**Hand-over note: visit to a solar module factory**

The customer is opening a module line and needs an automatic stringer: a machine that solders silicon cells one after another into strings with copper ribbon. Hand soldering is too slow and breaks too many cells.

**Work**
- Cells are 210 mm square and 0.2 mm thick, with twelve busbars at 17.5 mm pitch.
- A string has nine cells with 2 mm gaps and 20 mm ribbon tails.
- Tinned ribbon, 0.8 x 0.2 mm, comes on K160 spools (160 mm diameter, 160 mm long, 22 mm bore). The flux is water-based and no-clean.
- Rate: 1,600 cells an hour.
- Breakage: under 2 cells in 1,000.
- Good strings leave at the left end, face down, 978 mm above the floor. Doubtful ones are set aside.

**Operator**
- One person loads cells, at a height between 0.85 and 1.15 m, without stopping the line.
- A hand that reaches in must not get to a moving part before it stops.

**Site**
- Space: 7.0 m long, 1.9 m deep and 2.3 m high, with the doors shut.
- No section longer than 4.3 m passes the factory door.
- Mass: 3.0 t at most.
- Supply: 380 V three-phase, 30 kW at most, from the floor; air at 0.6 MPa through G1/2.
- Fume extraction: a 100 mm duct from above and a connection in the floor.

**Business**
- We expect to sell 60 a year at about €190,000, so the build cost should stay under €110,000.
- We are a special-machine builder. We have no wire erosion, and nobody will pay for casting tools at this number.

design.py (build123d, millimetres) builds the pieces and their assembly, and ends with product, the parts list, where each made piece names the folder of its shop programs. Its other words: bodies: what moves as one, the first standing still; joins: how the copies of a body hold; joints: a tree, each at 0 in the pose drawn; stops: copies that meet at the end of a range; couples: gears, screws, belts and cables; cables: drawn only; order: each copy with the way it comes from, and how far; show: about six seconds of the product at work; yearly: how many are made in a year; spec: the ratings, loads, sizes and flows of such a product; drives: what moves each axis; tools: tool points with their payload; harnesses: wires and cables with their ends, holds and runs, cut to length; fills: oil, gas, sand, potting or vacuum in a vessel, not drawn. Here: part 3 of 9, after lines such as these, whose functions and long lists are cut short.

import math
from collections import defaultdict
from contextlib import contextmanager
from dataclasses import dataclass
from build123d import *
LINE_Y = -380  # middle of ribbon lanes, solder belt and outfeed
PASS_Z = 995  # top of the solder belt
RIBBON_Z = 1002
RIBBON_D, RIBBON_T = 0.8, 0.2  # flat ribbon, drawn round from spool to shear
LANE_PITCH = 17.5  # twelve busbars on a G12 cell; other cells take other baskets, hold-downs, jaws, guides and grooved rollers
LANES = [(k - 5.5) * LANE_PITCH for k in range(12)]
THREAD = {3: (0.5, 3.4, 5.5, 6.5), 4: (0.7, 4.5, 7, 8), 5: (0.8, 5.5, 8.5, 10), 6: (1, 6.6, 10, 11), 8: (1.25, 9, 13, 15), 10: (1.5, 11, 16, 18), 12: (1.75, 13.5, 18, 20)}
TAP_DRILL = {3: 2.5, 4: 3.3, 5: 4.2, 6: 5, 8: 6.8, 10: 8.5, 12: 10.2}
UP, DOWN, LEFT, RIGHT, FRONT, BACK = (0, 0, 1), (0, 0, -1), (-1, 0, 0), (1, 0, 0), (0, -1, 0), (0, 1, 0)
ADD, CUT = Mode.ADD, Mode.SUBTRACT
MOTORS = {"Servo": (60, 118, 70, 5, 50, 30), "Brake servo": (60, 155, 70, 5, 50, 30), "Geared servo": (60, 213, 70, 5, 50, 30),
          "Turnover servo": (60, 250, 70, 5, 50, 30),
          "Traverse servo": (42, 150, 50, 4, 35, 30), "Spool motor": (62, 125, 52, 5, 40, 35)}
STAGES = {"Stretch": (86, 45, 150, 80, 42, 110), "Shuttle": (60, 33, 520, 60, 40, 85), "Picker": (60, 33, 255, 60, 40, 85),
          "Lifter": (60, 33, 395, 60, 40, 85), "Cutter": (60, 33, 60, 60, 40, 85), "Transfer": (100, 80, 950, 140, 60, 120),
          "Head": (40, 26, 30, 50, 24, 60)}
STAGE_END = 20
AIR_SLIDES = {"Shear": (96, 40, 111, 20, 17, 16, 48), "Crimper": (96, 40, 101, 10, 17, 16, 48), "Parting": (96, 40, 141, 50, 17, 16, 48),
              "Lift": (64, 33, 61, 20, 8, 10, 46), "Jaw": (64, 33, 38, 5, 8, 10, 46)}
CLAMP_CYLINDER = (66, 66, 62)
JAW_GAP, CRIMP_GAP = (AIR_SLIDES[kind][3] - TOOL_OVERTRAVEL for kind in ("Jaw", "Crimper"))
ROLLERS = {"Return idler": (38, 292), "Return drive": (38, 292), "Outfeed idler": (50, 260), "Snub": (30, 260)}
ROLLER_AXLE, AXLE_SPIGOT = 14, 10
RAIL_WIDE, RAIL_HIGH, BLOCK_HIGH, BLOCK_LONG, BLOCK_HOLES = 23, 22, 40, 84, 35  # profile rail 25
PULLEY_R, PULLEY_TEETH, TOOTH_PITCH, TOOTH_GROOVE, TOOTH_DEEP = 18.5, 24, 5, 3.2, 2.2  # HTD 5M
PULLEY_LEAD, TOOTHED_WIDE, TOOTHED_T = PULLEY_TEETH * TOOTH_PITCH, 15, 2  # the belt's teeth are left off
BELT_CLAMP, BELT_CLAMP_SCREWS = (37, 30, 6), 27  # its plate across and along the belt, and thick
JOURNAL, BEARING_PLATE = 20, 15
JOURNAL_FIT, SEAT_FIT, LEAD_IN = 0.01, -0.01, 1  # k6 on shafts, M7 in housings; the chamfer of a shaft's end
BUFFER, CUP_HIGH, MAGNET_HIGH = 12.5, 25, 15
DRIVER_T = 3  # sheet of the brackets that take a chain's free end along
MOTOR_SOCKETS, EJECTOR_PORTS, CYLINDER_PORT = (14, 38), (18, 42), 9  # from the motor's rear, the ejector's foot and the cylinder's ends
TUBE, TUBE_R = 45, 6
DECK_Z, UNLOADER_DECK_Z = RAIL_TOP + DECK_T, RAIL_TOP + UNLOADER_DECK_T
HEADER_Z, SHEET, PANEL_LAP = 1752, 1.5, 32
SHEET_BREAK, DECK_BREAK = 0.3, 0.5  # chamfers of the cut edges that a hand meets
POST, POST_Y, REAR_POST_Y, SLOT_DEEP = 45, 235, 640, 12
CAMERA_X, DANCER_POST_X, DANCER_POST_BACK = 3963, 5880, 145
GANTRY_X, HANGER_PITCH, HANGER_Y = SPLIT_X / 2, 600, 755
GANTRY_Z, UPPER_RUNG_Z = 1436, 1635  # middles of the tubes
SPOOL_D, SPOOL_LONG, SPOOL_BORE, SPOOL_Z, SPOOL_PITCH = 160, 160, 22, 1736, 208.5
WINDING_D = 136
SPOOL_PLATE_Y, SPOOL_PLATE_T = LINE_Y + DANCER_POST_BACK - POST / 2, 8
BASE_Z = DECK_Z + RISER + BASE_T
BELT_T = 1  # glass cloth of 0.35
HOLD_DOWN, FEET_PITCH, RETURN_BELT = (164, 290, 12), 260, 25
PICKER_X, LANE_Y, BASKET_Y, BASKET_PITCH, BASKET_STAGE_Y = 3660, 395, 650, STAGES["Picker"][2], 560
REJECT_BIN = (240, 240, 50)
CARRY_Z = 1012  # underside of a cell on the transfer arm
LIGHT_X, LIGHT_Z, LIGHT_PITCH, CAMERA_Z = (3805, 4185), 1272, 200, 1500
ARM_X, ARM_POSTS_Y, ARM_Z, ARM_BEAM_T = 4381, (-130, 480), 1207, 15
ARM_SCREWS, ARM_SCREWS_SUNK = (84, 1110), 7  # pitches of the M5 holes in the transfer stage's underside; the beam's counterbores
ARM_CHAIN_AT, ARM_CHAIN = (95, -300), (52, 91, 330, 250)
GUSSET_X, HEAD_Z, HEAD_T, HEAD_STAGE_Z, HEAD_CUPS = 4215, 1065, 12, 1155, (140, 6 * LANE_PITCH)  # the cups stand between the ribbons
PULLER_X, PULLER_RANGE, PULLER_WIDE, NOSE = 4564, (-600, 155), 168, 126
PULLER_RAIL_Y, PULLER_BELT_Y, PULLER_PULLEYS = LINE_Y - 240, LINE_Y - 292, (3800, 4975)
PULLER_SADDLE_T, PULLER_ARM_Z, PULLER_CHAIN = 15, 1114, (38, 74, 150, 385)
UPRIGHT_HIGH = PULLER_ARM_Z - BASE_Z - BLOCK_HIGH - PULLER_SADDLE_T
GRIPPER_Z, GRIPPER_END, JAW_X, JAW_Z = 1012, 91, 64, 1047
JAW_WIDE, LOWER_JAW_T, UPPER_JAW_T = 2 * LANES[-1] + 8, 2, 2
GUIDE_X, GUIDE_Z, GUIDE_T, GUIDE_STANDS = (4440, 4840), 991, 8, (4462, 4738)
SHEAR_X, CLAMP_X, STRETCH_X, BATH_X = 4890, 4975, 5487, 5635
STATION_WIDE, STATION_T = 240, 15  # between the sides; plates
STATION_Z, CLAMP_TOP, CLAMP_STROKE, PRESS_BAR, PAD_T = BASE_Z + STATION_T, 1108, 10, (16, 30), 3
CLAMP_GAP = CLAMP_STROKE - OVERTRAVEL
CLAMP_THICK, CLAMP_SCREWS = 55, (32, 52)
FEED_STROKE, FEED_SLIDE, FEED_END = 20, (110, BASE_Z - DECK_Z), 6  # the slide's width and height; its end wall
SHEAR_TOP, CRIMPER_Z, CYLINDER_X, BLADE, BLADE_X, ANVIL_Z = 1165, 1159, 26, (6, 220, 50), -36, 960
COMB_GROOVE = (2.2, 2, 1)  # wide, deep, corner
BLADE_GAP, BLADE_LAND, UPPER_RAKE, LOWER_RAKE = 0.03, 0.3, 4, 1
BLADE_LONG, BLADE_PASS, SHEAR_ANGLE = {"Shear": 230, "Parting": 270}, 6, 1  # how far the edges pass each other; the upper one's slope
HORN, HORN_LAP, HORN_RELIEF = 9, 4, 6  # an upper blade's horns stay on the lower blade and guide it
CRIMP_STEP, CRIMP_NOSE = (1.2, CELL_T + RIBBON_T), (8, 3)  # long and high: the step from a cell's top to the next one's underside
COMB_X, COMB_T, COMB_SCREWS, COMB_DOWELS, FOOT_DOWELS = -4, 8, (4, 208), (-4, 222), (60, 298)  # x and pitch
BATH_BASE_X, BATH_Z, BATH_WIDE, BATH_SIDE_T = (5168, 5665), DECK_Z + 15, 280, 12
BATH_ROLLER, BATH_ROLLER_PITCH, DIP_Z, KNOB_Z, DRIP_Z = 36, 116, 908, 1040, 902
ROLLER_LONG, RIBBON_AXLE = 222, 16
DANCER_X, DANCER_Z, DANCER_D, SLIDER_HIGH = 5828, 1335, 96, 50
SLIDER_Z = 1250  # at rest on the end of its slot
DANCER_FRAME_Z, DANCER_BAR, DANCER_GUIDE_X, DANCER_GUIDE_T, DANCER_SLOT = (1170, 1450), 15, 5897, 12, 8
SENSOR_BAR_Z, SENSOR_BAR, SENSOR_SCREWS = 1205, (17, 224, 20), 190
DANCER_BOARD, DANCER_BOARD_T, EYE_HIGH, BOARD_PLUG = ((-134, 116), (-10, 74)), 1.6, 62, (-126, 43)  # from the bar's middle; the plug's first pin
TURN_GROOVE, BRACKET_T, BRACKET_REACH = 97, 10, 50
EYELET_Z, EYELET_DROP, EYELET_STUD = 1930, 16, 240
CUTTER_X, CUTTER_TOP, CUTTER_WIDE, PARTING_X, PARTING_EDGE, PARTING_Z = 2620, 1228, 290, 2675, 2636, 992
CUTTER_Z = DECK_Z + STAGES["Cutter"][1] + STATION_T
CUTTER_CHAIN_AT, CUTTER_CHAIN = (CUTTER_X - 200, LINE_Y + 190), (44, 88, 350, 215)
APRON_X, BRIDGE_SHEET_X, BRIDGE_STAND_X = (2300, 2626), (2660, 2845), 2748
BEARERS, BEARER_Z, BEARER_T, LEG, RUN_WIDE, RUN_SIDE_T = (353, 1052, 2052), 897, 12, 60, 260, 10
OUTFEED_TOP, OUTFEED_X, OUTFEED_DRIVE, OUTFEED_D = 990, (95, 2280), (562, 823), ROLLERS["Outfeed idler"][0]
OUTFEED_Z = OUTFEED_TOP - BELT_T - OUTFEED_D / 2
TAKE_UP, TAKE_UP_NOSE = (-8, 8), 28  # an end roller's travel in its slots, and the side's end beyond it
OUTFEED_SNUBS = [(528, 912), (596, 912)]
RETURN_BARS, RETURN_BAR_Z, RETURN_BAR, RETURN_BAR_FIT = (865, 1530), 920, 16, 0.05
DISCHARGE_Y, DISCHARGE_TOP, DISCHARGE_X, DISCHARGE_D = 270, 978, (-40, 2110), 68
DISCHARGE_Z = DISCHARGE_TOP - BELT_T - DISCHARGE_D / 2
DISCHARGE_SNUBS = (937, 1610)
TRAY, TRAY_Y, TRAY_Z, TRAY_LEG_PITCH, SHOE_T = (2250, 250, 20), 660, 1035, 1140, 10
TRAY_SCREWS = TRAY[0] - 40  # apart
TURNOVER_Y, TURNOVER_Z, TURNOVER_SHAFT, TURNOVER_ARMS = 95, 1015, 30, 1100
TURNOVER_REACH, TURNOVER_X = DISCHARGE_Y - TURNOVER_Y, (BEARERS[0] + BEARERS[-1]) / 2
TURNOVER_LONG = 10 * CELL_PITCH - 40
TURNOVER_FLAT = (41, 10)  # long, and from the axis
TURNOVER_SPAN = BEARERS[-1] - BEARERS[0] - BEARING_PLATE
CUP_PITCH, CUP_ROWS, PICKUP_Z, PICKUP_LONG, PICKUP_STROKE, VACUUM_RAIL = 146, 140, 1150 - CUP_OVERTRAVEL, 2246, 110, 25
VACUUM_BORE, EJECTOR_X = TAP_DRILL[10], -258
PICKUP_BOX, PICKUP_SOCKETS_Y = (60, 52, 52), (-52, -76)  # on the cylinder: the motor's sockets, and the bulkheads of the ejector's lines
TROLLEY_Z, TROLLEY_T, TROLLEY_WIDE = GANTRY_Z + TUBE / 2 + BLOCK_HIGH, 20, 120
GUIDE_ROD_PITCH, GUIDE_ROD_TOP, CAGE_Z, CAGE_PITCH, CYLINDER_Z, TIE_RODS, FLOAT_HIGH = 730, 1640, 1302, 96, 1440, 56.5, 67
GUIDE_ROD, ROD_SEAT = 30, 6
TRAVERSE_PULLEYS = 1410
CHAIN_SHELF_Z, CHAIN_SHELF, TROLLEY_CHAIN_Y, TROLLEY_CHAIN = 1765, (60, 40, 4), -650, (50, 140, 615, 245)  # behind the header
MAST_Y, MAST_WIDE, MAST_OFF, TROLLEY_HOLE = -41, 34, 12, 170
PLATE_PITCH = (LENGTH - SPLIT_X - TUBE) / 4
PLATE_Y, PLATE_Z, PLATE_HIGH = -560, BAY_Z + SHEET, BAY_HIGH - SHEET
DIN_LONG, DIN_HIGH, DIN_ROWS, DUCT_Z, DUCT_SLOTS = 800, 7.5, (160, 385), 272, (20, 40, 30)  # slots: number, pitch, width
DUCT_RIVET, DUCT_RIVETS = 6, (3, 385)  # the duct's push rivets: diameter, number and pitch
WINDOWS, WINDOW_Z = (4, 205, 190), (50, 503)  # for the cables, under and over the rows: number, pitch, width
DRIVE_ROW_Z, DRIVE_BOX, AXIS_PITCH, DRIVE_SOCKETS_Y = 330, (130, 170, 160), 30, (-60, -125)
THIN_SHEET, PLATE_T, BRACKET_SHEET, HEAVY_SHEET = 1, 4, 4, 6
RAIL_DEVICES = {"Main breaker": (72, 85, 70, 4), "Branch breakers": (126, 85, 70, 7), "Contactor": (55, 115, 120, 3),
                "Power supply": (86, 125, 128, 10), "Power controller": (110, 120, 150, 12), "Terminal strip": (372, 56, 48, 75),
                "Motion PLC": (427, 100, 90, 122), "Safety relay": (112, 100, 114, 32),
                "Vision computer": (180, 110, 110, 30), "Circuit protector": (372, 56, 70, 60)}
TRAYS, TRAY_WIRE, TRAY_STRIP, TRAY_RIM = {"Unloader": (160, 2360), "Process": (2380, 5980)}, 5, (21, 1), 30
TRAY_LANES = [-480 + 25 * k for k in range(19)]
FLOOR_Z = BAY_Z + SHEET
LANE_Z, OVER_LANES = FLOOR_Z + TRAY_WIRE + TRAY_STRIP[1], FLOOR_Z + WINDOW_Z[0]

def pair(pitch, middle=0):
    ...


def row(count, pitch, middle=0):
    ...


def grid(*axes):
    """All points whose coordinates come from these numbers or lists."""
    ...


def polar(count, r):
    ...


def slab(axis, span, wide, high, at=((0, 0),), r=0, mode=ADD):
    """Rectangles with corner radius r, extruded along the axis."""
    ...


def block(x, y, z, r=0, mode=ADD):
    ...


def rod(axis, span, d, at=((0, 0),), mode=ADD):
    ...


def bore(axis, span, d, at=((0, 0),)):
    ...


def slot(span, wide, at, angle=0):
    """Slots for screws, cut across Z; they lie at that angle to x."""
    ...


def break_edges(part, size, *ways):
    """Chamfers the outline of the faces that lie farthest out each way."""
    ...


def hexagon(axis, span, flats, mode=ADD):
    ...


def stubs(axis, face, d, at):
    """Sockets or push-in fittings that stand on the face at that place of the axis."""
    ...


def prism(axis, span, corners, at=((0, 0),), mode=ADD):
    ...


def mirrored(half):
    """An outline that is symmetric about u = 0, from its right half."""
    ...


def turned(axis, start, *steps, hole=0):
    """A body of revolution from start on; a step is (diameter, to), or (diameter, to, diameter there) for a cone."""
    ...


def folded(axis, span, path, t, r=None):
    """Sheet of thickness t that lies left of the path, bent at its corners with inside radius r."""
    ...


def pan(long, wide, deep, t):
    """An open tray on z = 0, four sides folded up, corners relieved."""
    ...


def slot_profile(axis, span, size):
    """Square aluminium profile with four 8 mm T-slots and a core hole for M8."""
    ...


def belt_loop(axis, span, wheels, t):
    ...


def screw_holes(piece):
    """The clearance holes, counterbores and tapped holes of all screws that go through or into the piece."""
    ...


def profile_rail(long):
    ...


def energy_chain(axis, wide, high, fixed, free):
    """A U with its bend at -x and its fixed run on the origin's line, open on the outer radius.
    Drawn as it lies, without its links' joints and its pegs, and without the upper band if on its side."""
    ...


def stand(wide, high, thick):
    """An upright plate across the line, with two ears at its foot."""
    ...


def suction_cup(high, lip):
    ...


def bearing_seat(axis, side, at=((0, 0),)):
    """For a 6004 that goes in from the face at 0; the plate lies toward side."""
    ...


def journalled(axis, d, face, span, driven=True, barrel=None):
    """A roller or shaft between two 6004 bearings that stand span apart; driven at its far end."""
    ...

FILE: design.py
def make_reject_bin():
    with BuildPart() as part:
        pan(*REJECT_BIN, THIN_SHEET)
        break_edges(part, SHEET_BREAK, UP)
    return part.part


def make_light_bracket():
    with BuildPart() as part:
        block(66, (0, 20), (-140, 0))
        screw_holes("Light bracket")
    return part.part


def make_light_frame():
    with BuildPart() as part:
        near = POST_Y + POST / 2 - LANE_Y
        block((LIGHT_X[0] - CAMERA_X, LIGHT_X[1] - CAMERA_X), (near, -near), (0, 15), 5)
        block(200, 160, (0, 15), 12, CUT)
        screw_holes("Light frame")
    return part.part


def make_bar_light():
    with BuildPart() as part:
        long = LIGHT_X[1] - LIGHT_X[0]
        block(long, 30, (-60, -25), 2)
        slab("Z", (-25, 0), 20, 30, grid(pair(long - 24), 0))
        screw_holes("Bar light")
    return part.part


def make_camera_arm():
    with BuildPart() as part:
        block(30, (0, LANE_Y - POST_Y - POST / 2 - 15), 40)
        slab("X", 30, 90, 40, [(70, 10)], 4, CUT)
        screw_holes("Camera arm")
    return part.part


def make_camera():
    with BuildPart() as part:
        block(40, 30, (-25, 35), 2)
        turned("Z", -75, (36, -35), (28, -25))
        screw_holes("Camera")
    return part.part


def make_arm_post():
    with BuildPart() as part:
        slot_profile("Z", (0, ARM_Z - DECK_Z), POST)
        screw_holes("Arm post")
    return part.part


def make_vacuum_filter():
    with BuildPart() as part:
        block((0, 12), (-8, 30), (-95, -10))
        block((0, 30), (22, 38), (-30, -10))
        block((24, 64), (12, 48), (-32, 0), 4)
        rod("Z", (-125, -32), 34, [(44, 30)])
        bore("Y", (12, 48), 6, [(44, -16)])
        screw_holes("Vacuum filter")
    return part.part


def make_arm_beam():
    with BuildPart() as part:
        block((-56, 130), sum(STAGES["Transfer"][2:4]) + 2 * STAGE_END, (0, ARM_BEAM_T), 4)
        screw_holes("Arm beam")
        (_, clear, _, counterbore), far_end = THREAD[5], grid(pair(ARM_SCREWS[0]), -ARM_SCREWS[1] / 2)
        slot((0, ARM_BEAM_T), clear, far_end, 90)  # round holes at the motor's end place the stage
        slot((0, ARM_SCREWS_SUNK), counterbore, far_end, 90)
    return part.part


def make_arm_chain():
    with BuildPart() as part:
        energy_chain("Y", *ARM_CHAIN)
        screw_holes("Arm chain")
    return part.part


def make_arm_saddle():
    with BuildPart() as part:
        block((GUSSET_X - ARM_X, 50), 140, (0, 12), 4)
        screw_holes("Arm saddle")
    return part.part


def make_chain_bracket():
    with BuildPart() as part:
        block((20, 126), 60, (0, 10), 3)
        screw_holes("Chain bracket")
    return part.part


def make_arm_gusset():
    with BuildPart() as part:
        prism("Y", 40, [(0, 0), (0, -210), (45, -210), (45, -170, 30), (90, -20, 10), (90, 0)])
        bore("Y", 40, 25, [(55, -47)])
        screw_holes("Arm gusset")
    return part.part


def make_head_link():
    with BuildPart() as part:
        block((-10, 0), 40, (0, HEAD_STAGE_Z + 25 - HEAD_Z - HEAD_T))
        screw_holes("Head link")
    return part.part


def make_head_plate():
    with BuildPart() as part:
        half = HOLD_DOWN[1] / 2
        prism("Z", (0, HEAD_T), mirrored([(18, -half, 6), (18, -75, 8), (86, -75, 8), (86, 75, 8), (18, 75, 8), (18, half, 6)]))
        screw_holes("Head plate")
    return part.part


def make_head_manifold():
    # Shares the vacuum among the four cups
    with BuildPart() as part:
        block(18, 60, (0, 60))
        bore("Y", (-22, 30), TAP_DRILL[8], [(0, 45)])
        bore("Z", (45, 60), TAP_DRILL[5], grid(0, row(4, 12)))
        screw_holes("Head manifold")
    return part.part


def make_sprung_cup():
    with BuildPart() as part:
        suction_cup(HEAD_Z - CARRY_Z, 12)
    return part.part


def make_magnet_spacer():
    with BuildPart() as part:
        rod("Z", (CARRY_Z + HOLD_DOWN[2] + MAGNET_HIGH - HEAD_Z, 0), 10)
        screw_holes("Magnet spacer")
    return part.part


# ---- Ribbon puller


def make_puller_rail():
    # Every fourth hole is drawn
    with BuildPart() as part:
        profile_rail(920)
        screw_holes("Puller rail")
    return part.part


def make_puller_stop():
    with BuildPart() as part:
        block(20, 44, (0, BLOCK_HIGH - 2), 2)
        screw_holes("Puller stop")
    return part.part


def make_puller_belt():
    with BuildPart() as part:
        belt_loop("Z", (0, TOOTHED_WIDE), [(x - PULLER_PULLEYS[0], 0, PULLEY_R) for x in PULLER_PULLEYS], TOOTHED_T)
    return part.part


def make_puller_chain():
    with BuildPart() as part:
        energy_chain("Z", (0, PULLER_CHAIN[0]), *PULLER_CHAIN[1:])
        screw_holes("Puller chain")
    return part.part


def make_puller_saddle():
    with BuildPart() as part:
        block(PULLER_WIDE, (-98, 26), (0, PULLER_SADDLE_T), 4)
        screw_holes("Puller saddle")
    return part.part


def make_puller_belt_clamp():
    with BuildPart() as part:
        block(60, (-12, 0), (-BELT_CLAMP[0], 0))
        screw_holes("Puller belt clamp")
    return part.part


def make_puller_upright():
    with BuildPart() as part:
        block(PULLER_WIDE, 15, (0, UPRIGHT_HIGH))
        for z, high in ((50, 50), (122, 50), (194, 36)):
            slab("Y", 15, 66, high, [(0, z)], 12, CUT)
        screw_holes("Puller upright")
    return part.part


def make_puller_arm():
    with BuildPart() as part:
        block(PULLER_WIDE + 6, (-7.5, LINE_Y - PULLER_RAIL_Y + 50), (0, 15), 3)
        slab("Z", (0, 15), 110, 166, [(0, 123)], 15, CUT)
        screw_holes("Puller arm")
    return part.part


def make_gripper_body():
    with BuildPart() as part:
        prism("Z", (0, 12), [(-22, -36, 5), (50, -106, 10), (GRIPPER_END, -106), (GRIPPER_END, 106), (50, 106, 10), (-22, 36, 5)])
        screw_holes("Gripper body")
    return part.part


def make_jaw_bracket():
    with BuildPart() as part:
        block((-12, 0), 64, (0, 60))
        screw_holes("Jaw bracket")
    return part.part


def jaw_fingers(start):
    slab("Z", 100, 60, LANE_PITCH - 8, grid(start + 30, row(11, LANE_PITCH)), 3, CUT)


def make_lower_jaw():
    with BuildPart() as part:
        tip = NOSE - GRIPPER_END
        folded("Y", JAW_WIDE, [(0, 22), (0, -LOWER_JAW_T - RIBBON_T), (tip, -LOWER_JAW_T - RIBBON_T)], LOWER_JAW_T)
        jaw_fingers(12)
        screw_holes("Lower jaw")
    return part.part


def make_upper_jaw():
    # One springy finger for each ribbon
    with BuildPart() as part:
        tip, drop = NOSE - JAW_X, RIBBON_Z - RIBBON_T + JAW_GAP - JAW_Z + AIR_SLIDES["Jaw"][4] + 1
        folded("Y", JAW_WIDE, [(tip - 2, drop), (tip - 2, 0), (-15, 0)], UPPER_JAW_T)
        jaw_fingers(20)
        screw_holes("Upper jaw")
    return part.part


def make_guide_stand():
    with BuildPart() as part:
        stand(160, GUIDE_Z - BASE_Z, 25)
        screw_holes("Guide stand")
    return part.part


def make_ribbon_guide():
    # A groove for each ribbon's tail
    with BuildPart() as part:
        block(GUIDE_X[1] - GUIDE_X[0], 230, (0, GUIDE_T), 3)
        slab("X", GUIDE_X[1] - GUIDE_X[0], 3.4, 3, grid(LANES, GUIDE_T), mode=CUT)
        screw_holes("Ribbon guide")
    return part.part


# ---- Shear and clamps


def make_shear_foot():
    with BuildPart() as part:
        block(96, STATION_WIDE + 80, (0, STATION_T), 4)
        screw_holes("Shear foot")
    return part.part


def make_shear_side():
    with BuildPart() as part:
        high = SHEAR_TOP - STATION_Z
        prism("Y", STATION_T, [(-42, 0), (36, 0), (36, 175), (22, 190, 8), (36, 215), (36, high, 5), (-34, high, 5), (-34, 280, 20), (-52, 230, 20), (-52, 60, 20)])
        screw_holes("Shear side")
    return part.part


def make_shear_bridge():
    with BuildPart() as part:
        prism("X", 12, mirrored([(STATION_WIDE / 2, -70), (STATION_WIDE / 2, 0), (60, 0, 8), (50, 42, 5)]))
        screw_holes("Shear bridge")
    return part.part


def crimp_line(left, right, z, x=0):
    """The face of die and punch: level at z, and from the step at x on lower toward the spools."""
    long, high = CRIMP_STEP
    return [(left, z), (x - long / 2, z), (x + long / 2, z - high), (right, z - high)]


def make_shear_anvil():
    # Its top is the crimper's stepped die
    with BuildPart() as part:
        top = RIBBON_Z - 1 - ANVIL_Z
        block((BLADE_X + BLADE[0] + BLADE_GAP, 36), STATION_WIDE, (0, top))
        prism("Y", STATION_WIDE, [*crimp_line(0, 36, top, CYLINDER_X)[1:], (36, top)], mode=CUT)
        screw_holes("Shear anvil")
    return part.part


def make_guide_comb():
    with BuildPart() as part:
        block(20, STATION_WIDE - 4, (0, COMB_T))
        slab("X", 20, COMB_GROOVE[0], 2 * COMB_GROOVE[1], grid(LANES, 0), COMB_GROOVE[2], CUT)
        screw_holes("Guide comb")
    return part.part


def make_shear_ram():
    with BuildPart() as part:
        drop = SHEAR_TOP - AIR_SLIDES["Shear"][4] - 1 - RIBBON_Z - 38
        prism("X", 20, mirrored([(BLADE[1] / 2, -drop), (BLADE[1] / 2, 30 - drop, 5), (46, 0)]))
        slab("X", 20, 70, 50, [(0, -37)], 6, CUT)
        screw_holes("Shear ram")
    return part.part


def make_crimp_punch():
    # Its nose has flanks of 45 degrees and is stepped like the die
    with BuildPart() as part:
        (wide, high), plate = CRIMP_NOSE, AIR_SLIDES["Crimper"][4]
        tip = RIBBON_Z - 1 + CRIMP_GAP - (CRIMPER_Z - plate - 1)
        prism("X", 14, mirrored([(BLADE[1] / 2, tip + high), (BLADE[1] / 2, tip + 25, 5), (46, 0)]))
        prism("Y", BLADE[1], [*crimp_line(-wide / 2, wide / 2, tip), (7, tip + high - CRIMP_STEP[1]), (7, tip + high), (-7, tip + high)])
        slab("X", 14, 70, 70, [(0, -47)], 6, CUT)
        screw_holes("Crimp punch")
    return part.part


def upper_blade(kind):
    """The middle of its edge is at the origin. The edge slopes, and so cuts one ribbon after the other."""
    (thick, _, high), half = BLADE, BLADE_LONG[kind] / 2
    edge, tip = half - HORN - HORN_RELIEF, BLADE_PASS - AIR_SLIDES[kind][3] - HORN_LAP
    prism("X", (-thick, 0), mirrored([(edge, -3), (edge, 12, 2.5), (half - HORN, 12, 2.5), (half - HORN, tip, 2), (half, tip, 2), (half, high, 2)]))
    with BuildSketch(Plane.XZ.rotated((SHEAR_ANGLE, 0, 0))) as rake:
        Polygon((0, 0), (-BLADE_LAND, 0), (-thick, UPPER_RAKE), (-thick, -thick), (0, -thick), align=None)
    extrude(rake.sketch, edge + 1, both=True, mode=CUT)


def lower_blade(kind):
    thick = BLADE[0]
    prism("Y", BLADE_LONG[kind], [(0, 0), (0, -40), (thick, -40), (thick, -LOWER_RAKE), (BLADE_LAND, 0)])


def make_upper_blade():
    with BuildPart() as part:
        upper_blade("Shear")
        screw_holes("Upper blade")
    return part.part


def make_lower_blade():
    with BuildPart() as part:
        lower_blade("Shear")
        screw_holes("Lower blade")
    return part.part


def make_clamp_frame():
    # An H on a foot: its cross bar is the anvil, and grooves in its posts guide the press bar
    with BuildPart() as part:
        high, anvil, half = CLAMP_TOP - BASE_Z, RIBBON_Z - BASE_Z, STATION_WIDE / 2
        prism("X", CLAMP_THICK, mirrored([(half + STATION_T, 0), (half + STATION_T, high), (half, high), (half, anvil, 8)]))
        slab("X", CLAMP_THICK, STATION_WIDE, anvil - 45, [(0, (anvil - STATION_T) / 2)], 12, CUT)
        block(PRESS_BAR[0] + 0.2, STATION_WIDE + 2 * STATION_T, (anvil + 2, high), mode=CUT)
        bore("Y", STATION_WIDE + 2 * STATION_T, 16, [(0, anvil - 60)])
        screw_holes("Clamp frame")
    return part.part


def make_feed_slide():
    with BuildPart() as part:
        (wide, high), half = FEED_SLIDE, CLAMP_THICK / 2
        block((-half - FEED_END, half + FEED_STROKE + FEED_END), wide, (0, high - 3), 2)
        block((-half, half + FEED_STROKE), wide - 36, (6, high), mode=CUT)
        rod("X", (-half, half + FEED_STROKE), 12, [(0, high / 2)])
        stubs("Y", -wide / 2, 10, grid(pair(36, FEED_STROKE / 2), high / 2))
        stubs("X", half + FEED_STROKE + FEED_END, 8, [(8 - wide / 2, high / 2)])
        screw_holes("Feed slide")
    return part.part


def make_feed_table():
    with BuildPart() as part:
        wide, high = FEED_SLIDE
        block(CLAMP_THICK, wide - 36.1, (6.05, high))
        bore("X", CLAMP_THICK, 12.1, [(0, high / 2)])
        screw_holes("Feed table")
    return part.part


def make_press_bar():
    with BuildPart() as part:
        block(PRESS_BAR[0], STATION_WIDE + 2 * STATION_T, (0, PRESS_BAR[1]))
        screw_holes("Press bar")
    return part.part


def make_press_pad():
    with BuildPart() as part:
        block(PRESS_BAR[0], STATION_WIDE - 20, (-PAD_T, 0))
    return part.part


def make_clamp_head():
    with BuildPart() as part:
        block(70, STATION_WIDE + 2 * STATION_T, (0, STATION_T), 3)
        bore("Z", (0, STATION_T), 18)
        screw_holes("Clamp head")
    return part.part


def make_clamp_cylinder():
    with BuildPart() as part:
        wide, thick, long = CLAMP_CYLINDER
        block(thick, wide, (0, long), 7)
        stubs("Y", wide / 2, 10, grid(0, [CYLINDER_PORT, long - CYLINDER_PORT]))
        bore("Z", (0, 45), 16.1)
        screw_holes("Clamp cylinder")
    return part.part


def make_clamp_rod():
    with BuildPart() as part:
        rod("Z", (RIBBON_Z + CLAMP_GAP + PAD_T + PRESS_BAR[1] - CLAMP_TOP - STATION_T, 45), 16)
        screw_holes("Clamp rod")
    return part.part


# ---- Flux bath


def make_bath_base():
    with BuildPart() as part:
        block((BATH_BASE_X[0] - BATH_X, BATH_BASE_X[1] - BATH_X), BATH_WIDE + 2 * BATH_SIDE_T, (DECK_Z - BATH_Z, 0), 4)
        screw_holes("Bath base")
    return part.part


def make_bath_side():
    with BuildPart() as part:
        arm, knob = RIBBON_Z - BATH_ROLLER / 2 - BATH_Z, KNOB_Z - BATH_Z
        prism("Y", BATH_SIDE_T, mirrored([(24, 0), (20, 75, 15), (38, 100, 20), (36, 150, 12), (74, arm - 12, 8), (72, arm + 16, 8), (48, arm + 16, 8),
                                          (15, 168, 5), (15, knob + 16, 10)]))
        screw_holes("Bath side")
    return part.part


def make_drip_shelf():
    with BuildPart() as part:
        block(184, BATH_WIDE, (0, 12), 3)
        block(64.5, 254.5, (0, 12), 8, CUT)
        slab("Z", (6, 12), 44, BATH_WIDE - 50, grid(pair(128), 0), 6, CUT)
        screw_holes("Drip shelf")
    return part.part


def make_flux_tray():
    # Lifts out; holds 0.6 litres
    with BuildPart() as part:
        block(64, 254, (-46, 0), 8)
        block(74, 264, (0, 14), 10)
        block(56, 246, (-42, 14), 10, CUT)
    return part.part


def make_dip_yoke():
    with BuildPart() as part:
        inner, low = ROLLER_LONG / 2 + 0.5, DIP_Z - KNOB_Z - 12
        prism("X", 20, mirrored([(inner, -12, 5), (inner, low), (inner + 8, low), (inner + 8, -12, 5), (BATH_WIDE / 2, -12), (BATH_WIDE / 2, 12)]))
        screw_holes("Dip yoke")
    return part.part


def make_bath_knob():
    with BuildPart() as part:
        turned("Z", -24, (8, 0), (24, 16), (60, 20, 75), (75, 30), (75, 34, 60))
    return part.part


def ribbon_roller(d, long):
    grooves = [s for y in LANES for s in ((d + 3, y - 3), (d + 3, y - 1.2, d), (d, y + 1.2), (d, y + 3, d + 3))]
    turned("Y", -long / 2, *grooves, (d + 3, long / 2), hole=RIBBON_AXLE + 0.2)


def make_ribbon_roller():
    with BuildPart() as part:
        ribbon_roller(BATH_ROLLER, ROLLER_LONG)
    return part.part


def make_bath_roller():
    with BuildPart() as part:
        ribbon_roller(BATH_ROLLER, BATH_WIDE - 1)
    return part.part


def make_dip_axle():
    with BuildPart() as part:
        rod("Y", ROLLER_LONG + 1, RIBBON_AXLE)
        screw_holes("Dip axle")
    return part.part


def make_bath_axle():
    with BuildPart() as part:
        rod("Y", BATH_WIDE, RIBBON_AXLE)
        screw_holes("Bath axle")
    return part.part


# ---- Dancers and spools


def make_turn_roller():
    with BuildPart() as part:
        ribbon_roller(TURN_GROOVE, ROLLER_LONG)
    return part.part


def make_stub_axle():
    with BuildPart() as part:
        turned("Y", -ROLLER_LONG - 5, (22, -ROLLER_LONG - 1), (RIBBON_AXLE, 0))
        screw_holes("Stub axle")
    return part.part


def make_roller_bracket():
    with BuildPart() as part:
        prism("Y", (0, BRACKET_T), [(16, -16, 12), (16, 16, 12), (-BRACKET_REACH - 14, 34, 6), (-BRACKET_REACH - 14, -34, 6)])
        screw_holes("Roller bracket")
    return part.part


def make_dancer_cheek():
    with BuildPart() as part:
        block((-12, 32), (-BRACKET_T, 0), (0, DANCER_FRAME_Z[1] - DANCER_FRAME_Z[0]))
        screw_holes("Dancer cheek")
    return part.part


def make_dancer_guide():
    # A comb, in whose slots the sliders run
    with BuildPart() as part:
        high = DANCER_FRAME_Z[1] - DANCER_FRAME_Z[0] - DANCER_BAR
        block(DANCER_GUIDE_T, (-116, SPOOL_PLATE_Y - BRACKET_T - LINE_Y), (0, high))
        slab("X", DANCER_GUIDE_T, DANCER_SLOT, 2 * (DANCER_FRAME_Z[1] - DANCER_BAR - SLIDER_Z) + SLIDER_HIGH, grid(LANES, high), mode=CUT)
        slab("X", DANCER_GUIDE_T, DANCER_SLOT + 5, 7, grid(LANES, SLIDER_Z - SLIDER_HIGH / 2 - DANCER_FRAME_Z[0] + 3.5), 2.5, CUT)
        screw_holes("Dancer guide")
    return part.part


def make_dancer_cap():
    with BuildPart() as part:
        block(DANCER_GUIDE_T + 14, (-116, SPOOL_PLATE_Y - BRACKET_T - LINE_Y), (0, DANCER_BAR))
        screw_holes("Dancer cap")
    return part.part


def make_sensor_bar():
    with BuildPart() as part:
        block((0, SENSOR_BAR[0]), *SENSOR_BAR[1:])
        screw_holes("Sensor bar")
    return part.part


def make_dancer_board():
    # Twelve reflex sensors see which sliders are down
    with BuildPart() as part:
        block(*DANCER_BOARD, (0, DANCER_BOARD_T))
        screw_holes("Dancer board")
    return part.part


def make_dancer_slider():
    # Its weight tensions the ribbon
    with BuildPart() as part:
        reach, rise = DANCER_X - DANCER_GUIDE_X, DANCER_Z - SLIDER_Z
        block(DANCER_GUIDE_T + 14, 16, SLIDER_HIGH)
        prism("Y", (3, 8), [(reach - 10, rise - 6, 6), (-16, -SLIDER_HIGH / 2, 4), (-10, -SLIDER_HIGH / 2), (-10, SLIDER_HIGH / 2), (-20, SLIDER_HIGH / 2, 5),
                            (-20, rise + 10, 6), (reach - 10, rise + 10, 6)])
        slab("Z", SLIDER_HIGH, DANCER_GUIDE_T + 0.2, 10, grid(0, pair(DANCER_SLOT - 0.2 + 10)), mode=CUT)
        screw_holes("Dancer slider")
    return part.part


def make_dancer_hub():
    with BuildPart() as part:
        turned("Y", -3, (10, 3), (5, 8))
        hexagon("Y", (-3, 0), 4, CUT)
    return part.part


def make_dancer_pulley():
    with BuildPart() as part:
        turned("Y", -4, (DANCER_D + 4, -3), (DANCER_D + 4, -2, DANCER_D), (DANCER_D, 0.5), (DANCER_D, 1.5, DANCER_D + 4), (DANCER_D + 4, 2.5), hole=10.1)
        bore("Y", 12, 18, polar(6, 28))
    return part.part


def make_spool_spindle():
    # Screwed against the shoulder of the motor's shaft with 40 N m and threadlocker
    with BuildPart() as part:
        seat = SPOOL_PLATE_Y + SPOOL_PLATE_T - LINE_Y - SPOOL_LONG / 2
        turned("Z", 15, (40, seat), (SPOOL_BORE - 0.2, seat + SPOOL_LONG - 4), (SPOOL_BORE - 0.2, seat + SPOOL_LONG - 2, SPOOL_BORE - 3))
        bore("Z", (15, 39), 12)
        bore("Z", (15, 43), 10.2)
        screw_holes("Spool spindle")
    return part.part


def make_ribbon_spool():
    with BuildPart() as part:
        turned("Z", 0, (SPOOL_D, 16), (WINDING_D, SPOOL_LONG - 16), (SPOOL_D, SPOOL_LONG), hole=SPOOL_BORE)
        bore("Z", (SPOOL_LONG - 10, SPOOL_LONG), 13, grid(pair(64), 0))
        bore("Z", (SPOOL_LONG - 16, SPOOL_LONG), 7, grid(pair(84), pair(64)))
    return part.part


def make_spool_knob():
    with BuildPart() as part:
        turned("Z", -20, (10, 0), (36, 5), (22, 14), (45, 26), (45, 29, 38))
    return part.part


def make_ribbon_eyelet():
    # Its stud is screwed through the spool plate as far as its lane needs; the lock nut is left off
    with BuildPart() as part:
        rod("Y", (0, EYELET_STUD), 6)
        slab("X", 8, 12, EYELET_DROP + 12, [(0, -EYELET_DROP / 2)], 5)
        bore("X", 8, 4, [(0, -EYELET_DROP)])
    return part.part


# ---- String cutter


def make_cutter_foot():
    with BuildPart() as part:
        block(64, CUTTER_WIDE + 2 * STATION_T, (-STATION_T, 0), 3)
        screw_holes("Cutter foot")
    return part.part


def make_cutter_upright():
    with BuildPart() as part:
        high = CUTTER_TOP - CUTTER_Z
        prism("Y", STATION_T, [(-31, 0), (31, 0), (31, 70, 6), (77, 80, 6), (77, 172, 4), (31, 172, 6), (31, high), (-31, high)])
        screw_holes("Cutter upright")
    return part.part


def make_cutter_crown():
    with BuildPart() as part:
        block((-31, 80), CUTTER_WIDE + 2 * STATION_T, (0, 12), 5)
        screw_holes("Cutter crown")
    return part.part


def make_cutter_anvil():
    with BuildPart() as part:
        block((BLADE[0] + BLADE_GAP, 60), CUTTER_WIDE, (-41, -1))
        screw_holes("Cutter anvil")
    return part.part


def make_cutter_blade_holder():
    with BuildPart() as part:
        block((0, 20), BLADE[1], (-20, 10))
        screw_holes("Cutter blade holder")
    return part.part


def make_upper_parting_blade():
    # The widest cell passes between its horns
    with BuildPart() as part:
        upper_blade("Parting")
        screw_holes("Upper parting blade")
    return part.part


def make_lower_parting_blade():
    with BuildPart() as part:
        lower_blade("Parting")
        screw_holes("Lower parting blade")
    return part.part


def make_cutter_apron():
    with BuildPart() as part:
        folded("X", (APRON_X[0] - CUTTER_X, APRON_X[1] - CUTTER_X), [(-CUTTER_WIDE / 2, 50), (-CUTTER_WIDE / 2, 0), (CUTTER_WIDE / 2, 0), (CUTTER_WIDE / 2, 50)], THIN_SHEET)
        screw_holes("Cutter apron")
    return part.part


def make_cutter_chain():
    with BuildPart() as part:
        energy_chain("Y", *CUTTER_CHAIN)
        screw_holes("Cutter chain")
    return part.part


def make_chain_driver():
    # Takes the chain's free end along
    with BuildPart() as part:
        folded("X", 30, [(0, 30), (0, 0), (56, 0)], DRIVER_T)
        screw_holes("Chain driver")
    return part.part


def make_bridge_stand():
    with BuildPart() as part:
        high = PASS_Z - BELT_T - SHEET - DECK_Z
        prism("Y", STATION_T, [(-32, 0), (32, 0), (32, high), (-4, high), (-4, high - 25, 10), (-32, high - 60, 10)])
        screw_holes("Bridge stand")
    return part.part


def make_bridge_sheet():
    with BuildPart() as part:
        block((BRIDGE_SHEET_X[0] - BRIDGE_STAND_X, BRIDGE_SHEET_X[1] - BRIDGE_STAND_X), CUTTER_WIDE + 2 * STATION_T, (-SHEET, 0), 3)
        screw_holes("Bridge sheet")
    return part.part


# ---- Outfeed, discharge, trays and turnover


def make_bearer_leg():
    with BuildPart() as part:
        slot_profile("Z", (0, BEARER_Z - BEARER_T - UNLOADER_DECK_Z), LEG)
        screw_holes("Bearer leg")
    return part.part


def make_cross_bearer():
    with BuildPart() as part:
        block(LEG, (-145, DISCHARGE_Y - LINE_Y + 145), (-BEARER_T, 0), 3)
        screw_holes("Cross bearer")
    return part.part

def make_outfeed_side():
    with BuildPart() as part:
        long, low = OUTFEED_X[1] - OUTFEED_X[0], BEARER_Z - OUTFEED_Z
        (inward, outward), start, finish, play = TAKE_UP, -TAKE_UP_NOSE, long + TAKE_UP_NOSE, ROLLER_AXLE + 0.1
        prism("Y", RUN_SIDE_T, [(start, 21, 6), (start, -40, 6), (195, -40, 8), (195, low), (long - 170, low), (finish, -34, 6), (finish, 21, 6)])
        slab("Y", RUN_SIDE_T, play + outward - inward, play, grid(pair(long + inward + outward, long / 2), 0), 6, CUT)
        bore("Y", RUN_SIDE_T, RETURN_BAR, [(x - OUTFEED_X[0], RETURN_BAR_Z - OUTFEED_Z) for x in RETURN_BARS])
        screw_holes("Outfeed side")
    return part.part


def make_return_bar():
    # Pressed into the front side; the belt's slack strand slides over it
    with BuildPart() as part:
        long, seat, shank = RUN_WIDE + 2 * RUN_SIDE_T, RETURN_BAR + RETURN_BAR_FIT, RETURN_BAR - 0.1
        turned("Y", -8, (26, -6, 30), (30, 0), (seat, RUN_SIDE_T), (seat, RUN_SIDE_T + 4, shank), (shank, long - LEAD_IN), (shank, long, shank - 2 * LEAD_IN))
    return part.part


def make_outfeed_bed():
    with BuildPart() as part:
        block(OUTFEED_X[1] - OUTFEED_X[0] - OUTFEED_D - 10, RUN_WIDE, (-12, 0))
        screw_holes("Outfeed bed")
    return part.part


def outfeed_cheek(side):
    plate = tuple(sorted((0, side * BEARING_PLATE)))
    prism("Y", plate, mirrored([(36, -38, 8), (36, 45, 10), (66, 60, 10), (66, 104, 6)]))
    bearing_seat("Y", side)
    bore("Y", plate, 12, [(x - OUTFEED_DRIVE[0], z - OUTFEED_DRIVE[1]) for x, z in OUTFEED_SNUBS])


def make_front_outfeed_cheek():
    with BuildPart() as part:
        outfeed_cheek(-1)
        screw_holes("Front outfeed cheek")
    return part.part


def make_rear_outfeed_cheek():
    with BuildPart() as part:
        outfeed_cheek(1)
        screw_holes("Rear outfeed cheek")
    return part.part


def make_outfeed_drum():
    with BuildPart() as part:
        journalled("Y", OUTFEED_D, RUN_WIDE - 4, RUN_WIDE + 2 * RUN_SIDE_T)
    return part.part


def make_outfeed_belt():
    with BuildPart() as part:
        snubs = [(x, z, -ROLLERS["Snub"][0] / 2 - BELT_T) for x, z in OUTFEED_SNUBS]
        left, right = [(x, OUTFEED_Z, OUTFEED_D / 2) for x in OUTFEED_X]
        wheels = [left, snubs[0], (*OUTFEED_DRIVE, OUTFEED_D / 2), snubs[1], right]
        belt_loop("Y", RUN_WIDE - 20, [(x - OUTFEED_DRIVE[0], z - OUTFEED_DRIVE[1], r) for x, z, r in wheels], BELT_T)
    return part.part


def make_discharge_conveyor():
    with BuildPart() as part:
        long, low = DISCHARGE_X[1] - DISCHARGE_X[0], BEARER_Z - DISCHARGE_Z
        snubs = [x - DISCHARGE_X[0] for x in DISCHARGE_SNUBS]
        lugs = [(x + u, low + v, 6) for x in snubs for u, v in ((-26, 0), (-9, -28), (9, -28), (26, 0))]
        prism("Y", RUN_WIDE + 2 * RUN_SIDE_T, [(-33, 29, 6), (-33, -33, 6), (335, -33, 6), (335, low), *lugs, (long + 20, low), (long + 33, -20, 6), (long + 33, 29, 6)])
        block((-40, long + 40), RUN_WIDE, 200, mode=CUT)
        block((40, long - 40), RUN_WIDE, (24, DISCHARGE_D / 2))
        rod("Y", RUN_WIDE, ROLLER_AXLE)
        rod("Y", RUN_WIDE, DISCHARGE_D - 0.5, [(long, 0)])
        rod("Y", RUN_WIDE, 29, grid(snubs, -50))
        stubs("Y", RUN_WIDE / 2 + RUN_SIDE_T, 12, [(BEARERS[0] - DISCHARGE_X[0], 0)])
        belt_loop("Y", RUN_WIDE - 20, [(x, 0, DISCHARGE_D / 2) for x in (0, long)], BELT_T)
        screw_holes("Discharge conveyor")
    return part.part


def make_discharge_drum():
    with BuildPart() as part:
        turned("Y", 2 - RUN_WIDE / 2, (DISCHARGE_D - 0.1, RUN_WIDE / 2 - 2), hole=ROLLER_AXLE + 0.1)
    return part.part


def make_string_sensor():
    with BuildPart() as part:
        block(16, (0, 3), (-170, 0))
        block(18, (0, 26), (-32, 0), 2)
        stubs("Z", -32, 8, [(0, 17)])
        screw_holes("String sensor")
    return part.part


def make_stalk_sensor():
    with BuildPart() as part:
        turned("Z", 0, (56, 8), (28, 18), (20, 155))
        screw_holes("Stalk sensor")
    return part.part


def make_exit_sensor():
    with BuildPart() as part:
        block(30, 44, (0, 38), 3)
        stubs("Y", 22, 8, [(0, 28)])
        screw_holes("Exit sensor")
    return part.part


def make_leg_shoe():
    with BuildPart() as part:
        block(150, LEG, (0, SHOE_T))
        prism("Y", 12, mirrored([(75, 0), (75, 14), (LEG / 2 + 12, 58), (LEG / 2 + 9, 58), (LEG / 2 + 9, SHOE_T, 9)]))
        screw_holes("Leg shoe")
    return part.part


def make_tray_leg():
    with BuildPart() as part:
        slot_profile("Z", (0, TRAY_Z - POST - SHOE_T - UNLOADER_DECK_Z), LEG)
        screw_holes("Tray leg")
    return part.part


def make_tray_beam():
    with BuildPart() as part:
        slot_profile("X", TRAY[0], POST)
        screw_holes("Tray beam")
    return part.part


def make_string_tray():
    with BuildPart() as part:
        long, wide, deep = TRAY
        folded("X", long, [(-wide / 2, deep), (-wide / 2, 0), (wide / 2, 0), (wide / 2, deep)], SHEET, 8 * SHEET)
        break_edges(part, SHEET_BREAK, UP, LEFT, RIGHT)
        screw_holes("String tray")
        slot((0, SHEET), THREAD[5][1], [(TRAY_SCREWS / 2, 0)])
    return part.part


def turnover_stand(side):
    prism("X", tuple(sorted((0, side * BEARING_PLATE))), mirrored([(33, BEARER_Z - TURNOVER_Z), (33, 33, 6)]))
    bearing_seat("X", side)


def make_turnover_drive_stand():
    with BuildPart() as part:
        turnover_stand(-1)
        screw_holes("Turnover drive stand")
    return part.part


def make_turnover_end_stand():
    with BuildPart() as part:
        turnover_stand(1)
        screw_holes("Turnover end stand")
    return part.part


def make_turnover_shaft():
    # With a flat for each arm
    with BuildPart() as part:
        journalled("X", TURNOVER_SHAFT, TURNOVER_SPAN - 20, TURNOVER_SPAN)
        slab("Z", (-20, -TURNOVER_FLAT[1]), TURNOVER_FLAT[0], 40, grid(pair(TURNOVER_ARMS), 0), mode=CUT)
        screw_holes("Turnover shaft")
    return part.part


def make_turnover_arm():
    with BuildPart() as part:
        block(40, (-TURNOVER_REACH - 22, 12), (-12, 0), 3)
        screw_holes("Turnover arm")
    return part.part


def make_turnover_bar():
    # Its bore feeds the cups
    with BuildPart() as part:
        slab("X", TURNOVER_LONG, 44, 20, r=2)
        bore("X", TURNOVER_LONG, VACUUM_BORE)
        screw_holes("Turnover bar")
    return part.part


# ---- String pickup


def make_gantry_rail():
    # Every fifth hole is drawn
    with BuildPart() as part:
        profile_rail(1420)
        screw_holes("Gantry rail")
    return part.part


def make_traverse_belt():
    with BuildPart() as part:
        belt_loop("X", (0, TOOTHED_WIDE), [(y, 0, PULLEY_R) for y in pair(TRAVERSE_PULLEYS)], TOOTHED_T)
    return part.part


def make_traverse_motor_plate():
    with BuildPart() as part:
        block((-12, 0), (-24, HANGER_Y - (TUBE + TRAVERSE_PULLEYS) / 2), TUBE)
        bore("X", (-12, 0), MOTORS["Traverse servo"][4] + 0.1)
        screw_holes("Traverse motor plate")
    return part.part


def make_trolley():
    with BuildPart() as part:
        block(816, TROLLEY_WIDE, (0, TROLLEY_T), 10)
        block(79, 79, (0, TROLLEY_T), 6, CUT)
        bore("Z", (0, TROLLEY_T), 45.1, grid(pair(GUIDE_ROD_PITCH), 0))
        slab("Z", (0, TROLLEY_T), 70, 22, [(TROLLEY_HOLE, MAST_Y)], 8, CUT)  # for cable and hose
        screw_holes("Trolley")
    return part.part


def make_traverse_belt_clamp():
    with BuildPart() as part:
        block(*BELT_CLAMP[:2], (0, TROLLEY_Z - GANTRY_Z - PULLEY_R - TOOTHED_T))
        screw_holes("Traverse belt clamp")
    return part.part


def make_chain_shelf():
    with BuildPart() as part:
        wide, high, thick = CHAIN_SHELF
        folded("Y", 2 * HANGER_Y + TUBE - 2 * TUBE_R, [(0, high), (0, 0), (wide, 0)], thick)
        screw_holes("Chain shelf")
    return part.part


def make_trolley_chain():
    with BuildPart() as part:
        energy_chain("Y", *TROLLEY_CHAIN)
        screw_holes("Trolley chain")
    return part.part


def make_chain_mast():
    # Stands on the trolley in line with the hangers and takes the chain's free end along
    with BuildPart() as part:
        high = CHAIN_SHELF_Z + CHAIN_SHELF[2] + TROLLEY_CHAIN[1] - TROLLEY_Z - TROLLEY_T
        folded("Y", MAST_WIDE, [(-34, 0), (MAST_OFF, 0), (MAST_OFF, high), (TUBE / 2 + CHAIN_SHELF[0], high)], BRACKET_SHEET)
        screw_holes("Chain mast")
    return part.part


def make_pickup_bushing():
    with BuildPart() as part:
        block(58, 58, (0, 10), 6)
        rod("Z", (-113, 0), 45)
        bore("Z", (-113, 10), 30.04)
        screw_holes("Pickup bushing")
    return part.part


def make_cage_cheek():
    with BuildPart() as part:
        block(12, 70, (0, TROLLEY_Z - CAGE_Z))
        screw_holes("Cage cheek")
    return part.part


def make_cage_plate():
    with BuildPart() as part:
        block(118, 76, (-12, 0), 4)
        bore("Z", (-12, 0), 22)
        screw_holes("Cage plate")
    return part.part


def make_pickup_cylinder():
    # A servo axis: it stops at the outfeed belt, the trays and the turnover, each at its own height
    with BuildPart() as part:
        block(76, 76, (0, 220), 8)
        slab("Z", (40, 185), 6, 8, grid(pair(16), pair(76)), mode=CUT)
        wide, deep, high = PICKUP_BOX
        block(wide, (-38 - deep, -38), (0, high), 2)
        stubs("X", wide / 2, 12, grid(PICKUP_SOCKETS_Y, pair(22, high / 2)))
        stubs("X", -wide / 2, 12, grid(PICKUP_SOCKETS_Y[1], pair(22, high / 2)))
        turned("Z", CAGE_Z - CYLINDER_Z, (44, -95), (28, -20), (45, 0))
        rod("Z", (CAGE_Z - CYLINDER_Z, 0), 14, grid(pair(TIE_RODS), pair(TIE_RODS)))
        bore("Z", (CAGE_Z - CYLINDER_Z, 180), 20.1)
        screw_holes("Pickup cylinder")
    return part.part


def make_pickup_piston_rod():
    with BuildPart() as part:
        turned("Z", -20, (16, 0), (20, CYLINDER_Z + 180 - PICKUP_Z - POST - FLOAT_HIGH))
    return part.part


def make_floating_joint():
    with BuildPart() as part:
        turned("Z", 0, (72, 12), (24, 20), (36, 42), (26, FLOAT_HIGH))
        bore("Z", (FLOAT_HIGH - 23, FLOAT_HIGH), 16)
        screw_holes("Floating joint")
    return part.part


def make_pickup_guide_rod():
    with BuildPart() as part:
        rod("Z", (0, GUIDE_ROD_TOP - PICKUP_Z - POST - ROD_SEAT), GUIDE_ROD)
        screw_holes("Pickup guide rod")
    return part.part


def make_rod_foot():
    with BuildPart() as part:
        turned("Z", 0, (76, 14), (76, 20, 50))
        bore("Z", (ROD_SEAT, 20), GUIDE_ROD + 0.05)
        screw_holes("Rod foot")
    return part.part


def make_rod_tie():
    with BuildPart() as part:
        reach = GUIDE_ROD_PITCH / 2 + 20
        prism("Z", (0, 18), mirrored([(60, -55, 15), (120, -20, 30), (reach, -20, 8), (reach, 20, 8), (120, 20, 30), (60, 55, 15)]))
        block(84, 84, (0, 18), 8, CUT)
        screw_holes("Rod tie")
    return part.part


def make_pickup_bar():
    with BuildPart() as part:
        slot_profile("X", PICKUP_LONG, POST)
        screw_holes("Pickup bar")
    return part.part


def vacuum_rail():
    """Its bore feeds the cups."""
    slab("X", PICKUP_LONG, 50, VACUUM_RAIL, [(0, -VACUUM_RAIL / 2)], 2)
    bore("X", PICKUP_LONG, VACUUM_BORE, [(0, -VACUUM_RAIL / 2)])


def make_front_vacuum_rail():
    with BuildPart() as part:
        vacuum_rail()
        screw_holes("Front vacuum rail")
    return part.part


def make_rear_vacuum_rail():
    with BuildPart() as part:
        vacuum_rail()
        screw_holes("Rear vacuum rail")
    return part.part


def make_rail_bearer():
    # It straddles the bar
    with BuildPart() as part:
        prism("X", 20, mirrored([(POST / 2 + 1.5, POST, 3), (POST / 2 + 1.5, 0), (62, 0), (62, 12), (36, 12, 4), (36, POST + 6, 4)]))
        screw_holes("Rail bearer")
    return part.part


# ---- Controls and air


def mounting_plate():
    folded("X", PLATE_PITCH - 6, [(40, PLATE_HIGH), (0, PLATE_HIGH), (0, 0), (40, 0)], PLATE_T)
    slab("Y", (0, PLATE_T), WINDOWS[2], 44, grid(row(*WINDOWS[:2]), WINDOW_Z), 10, CUT)


def make_switchgear_plate():
    with BuildPart() as part:
        mounting_plate()
        screw_holes("Switchgear plate")
    return part.part


def make_drive_plate():
    with BuildPart() as part:
        mounting_plate()
        screw_holes("Drive plate")
    return part.part


def make_din_rail():
    with BuildPart() as part:
        prism("X", DIN_LONG, [(0, -13.5), (0, 13.5), (-6.5, 13.5), (-6.5, 17.5), (-DIN_HIGH, 17.5), (-DIN_HIGH, 12.5), (-1, 12.5), (-1, -12.5), (-DIN_HIGH, -12.5),
                              (-DIN_HIGH, -17.5), (-6.5, -17.5), (-6.5, -13.5)])
        screw_holes("DIN rail")
    return part.part


def make_wiring_duct():
    with BuildPart() as part:
        block(DIN_LONG, (-60, 0), 40)
        block(DIN_LONG, (-60, -2), 37, mode=CUT)
        slab("Z", 40, DUCT_SLOTS[2], 54, grid(row(*DUCT_SLOTS[:2]), -33), mode=CUT)
        rod("Y", (0, PLATE_T), DUCT_RIVET, grid(row(*DUCT_RIVETS), 0))
        with Locations(*[Pos(x, PLATE_T) * Rot(*TOWARD[BACK]) for x in row(*DUCT_RIVETS)]):
            Cone(DUCT_RIVET / 2 + 0.4, DUCT_RIVET / 2 - 1, 4, align=(Align.CENTER, Align.CENTER, Align.MIN))
    return part.part


def cable_tray(section):
    """Flat strips along x, welded on cross bars that are bent up at both sides."""
    start, end = TRAYS[section]
    near, far, low, top = TRAY_LANES[0] - 25, TRAY_LANES[-1] + 25, 1.5 * TRAY_WIRE - 1, LANE_Z - FLOOR_Z
    for x in range(start, end + 1, 200):
        folded("X", (x - 2, x + 2), [(near, TRAY_RIM), (near, 0), (far, 0), (far, TRAY_RIM)], TRAY_WIRE)
    slab("X", (start - 5, end + 5), *TRAY_STRIP, grid(TRAY_LANES, top - TRAY_STRIP[1] / 2))
    rod("X", (start - 5, end + 5), TRAY_WIRE, grid([near + low, far - low], TRAY_RIM - 4))


def make_unloader_cable_tray():
    with BuildPart() as part:
        cable_tray("Unloader")
    return part.part


def make_process_cable_tray():
    with BuildPart() as part:
        cable_tray("Process")
    return part.part


def rail_device(kind):
    """It clips on the rail, whose face is y = 0."""
    wide, high, deep, poles = RAIL_DEVICES[kind]
    block(wide, (-0.7 * deep, 4), high)
    block(wide, (-deep, 0), min(45, high - 16))
    prism("X", wide, [(0, -17.6), (0, 17.6), (1.1, 17.6), (1.1, 16.9), (4, 17.6), (4, -17.6), (1.1, -16.9), (1.1, -17.6)], mode=CUT)
    bore("Y", (-0.7 * deep, 6 - 0.7 * deep), 4, grid(row(poles, wide / poles), pair(high - 8)))


def make_main_breaker():
    with BuildPart() as part:
        rail_device("Main breaker")
    return part.part


def make_branch_breakers():
    with BuildPart() as part:
        rail_device("Branch breakers")
    return part.part


def make_contactor():
    with BuildPart() as part:
        rail_device("Contactor")
    return part.part


def make_power_supply():
    with BuildPart() as part:
        rail_device("Power supply")
    return part.part


def make_power_controller():
    with BuildPart() as part:
        rail_device("Power controller")
    return part.part


def make_terminal_strip():
    with BuildPart() as part:
        rail_device("Terminal strip")
    return part.part


def make_circuit_protector():
    with BuildPart() as part:
        rail_device("Circuit protector")
    return part.part


def make_motion_plc():
    with BuildPart() as part:
        rail_device("Motion PLC")
    return part.part


def make_safety_relay():
    with BuildPart() as part:
        rail_device("Safety relay")
    return part.part


def make_vision_computer():
    with BuildPart() as part:
        rail_device("Vision computer")
    return part.part


def make_servo_drive():
    with BuildPart() as part:
        wide, deep, high = DRIVE_BOX
        block(wide, (-4, 0), high + 30)
        block(wide, (-deep, 0), high, 3)
        slab("Y", (-deep, 1 - deep), 14, 30, grid(row(4, AXIS_PITCH), 48), mode=CUT)
        screw_holes("Servo drive")
    return part.part


def make_isolator():
    with BuildPart() as part:
        block(72, (-85, 0), 72)
        rod("Y", (0, 5), 22)
        bore("Y", (-20, 5), 8.1)
        screw_holes("Isolator")
    return part.part
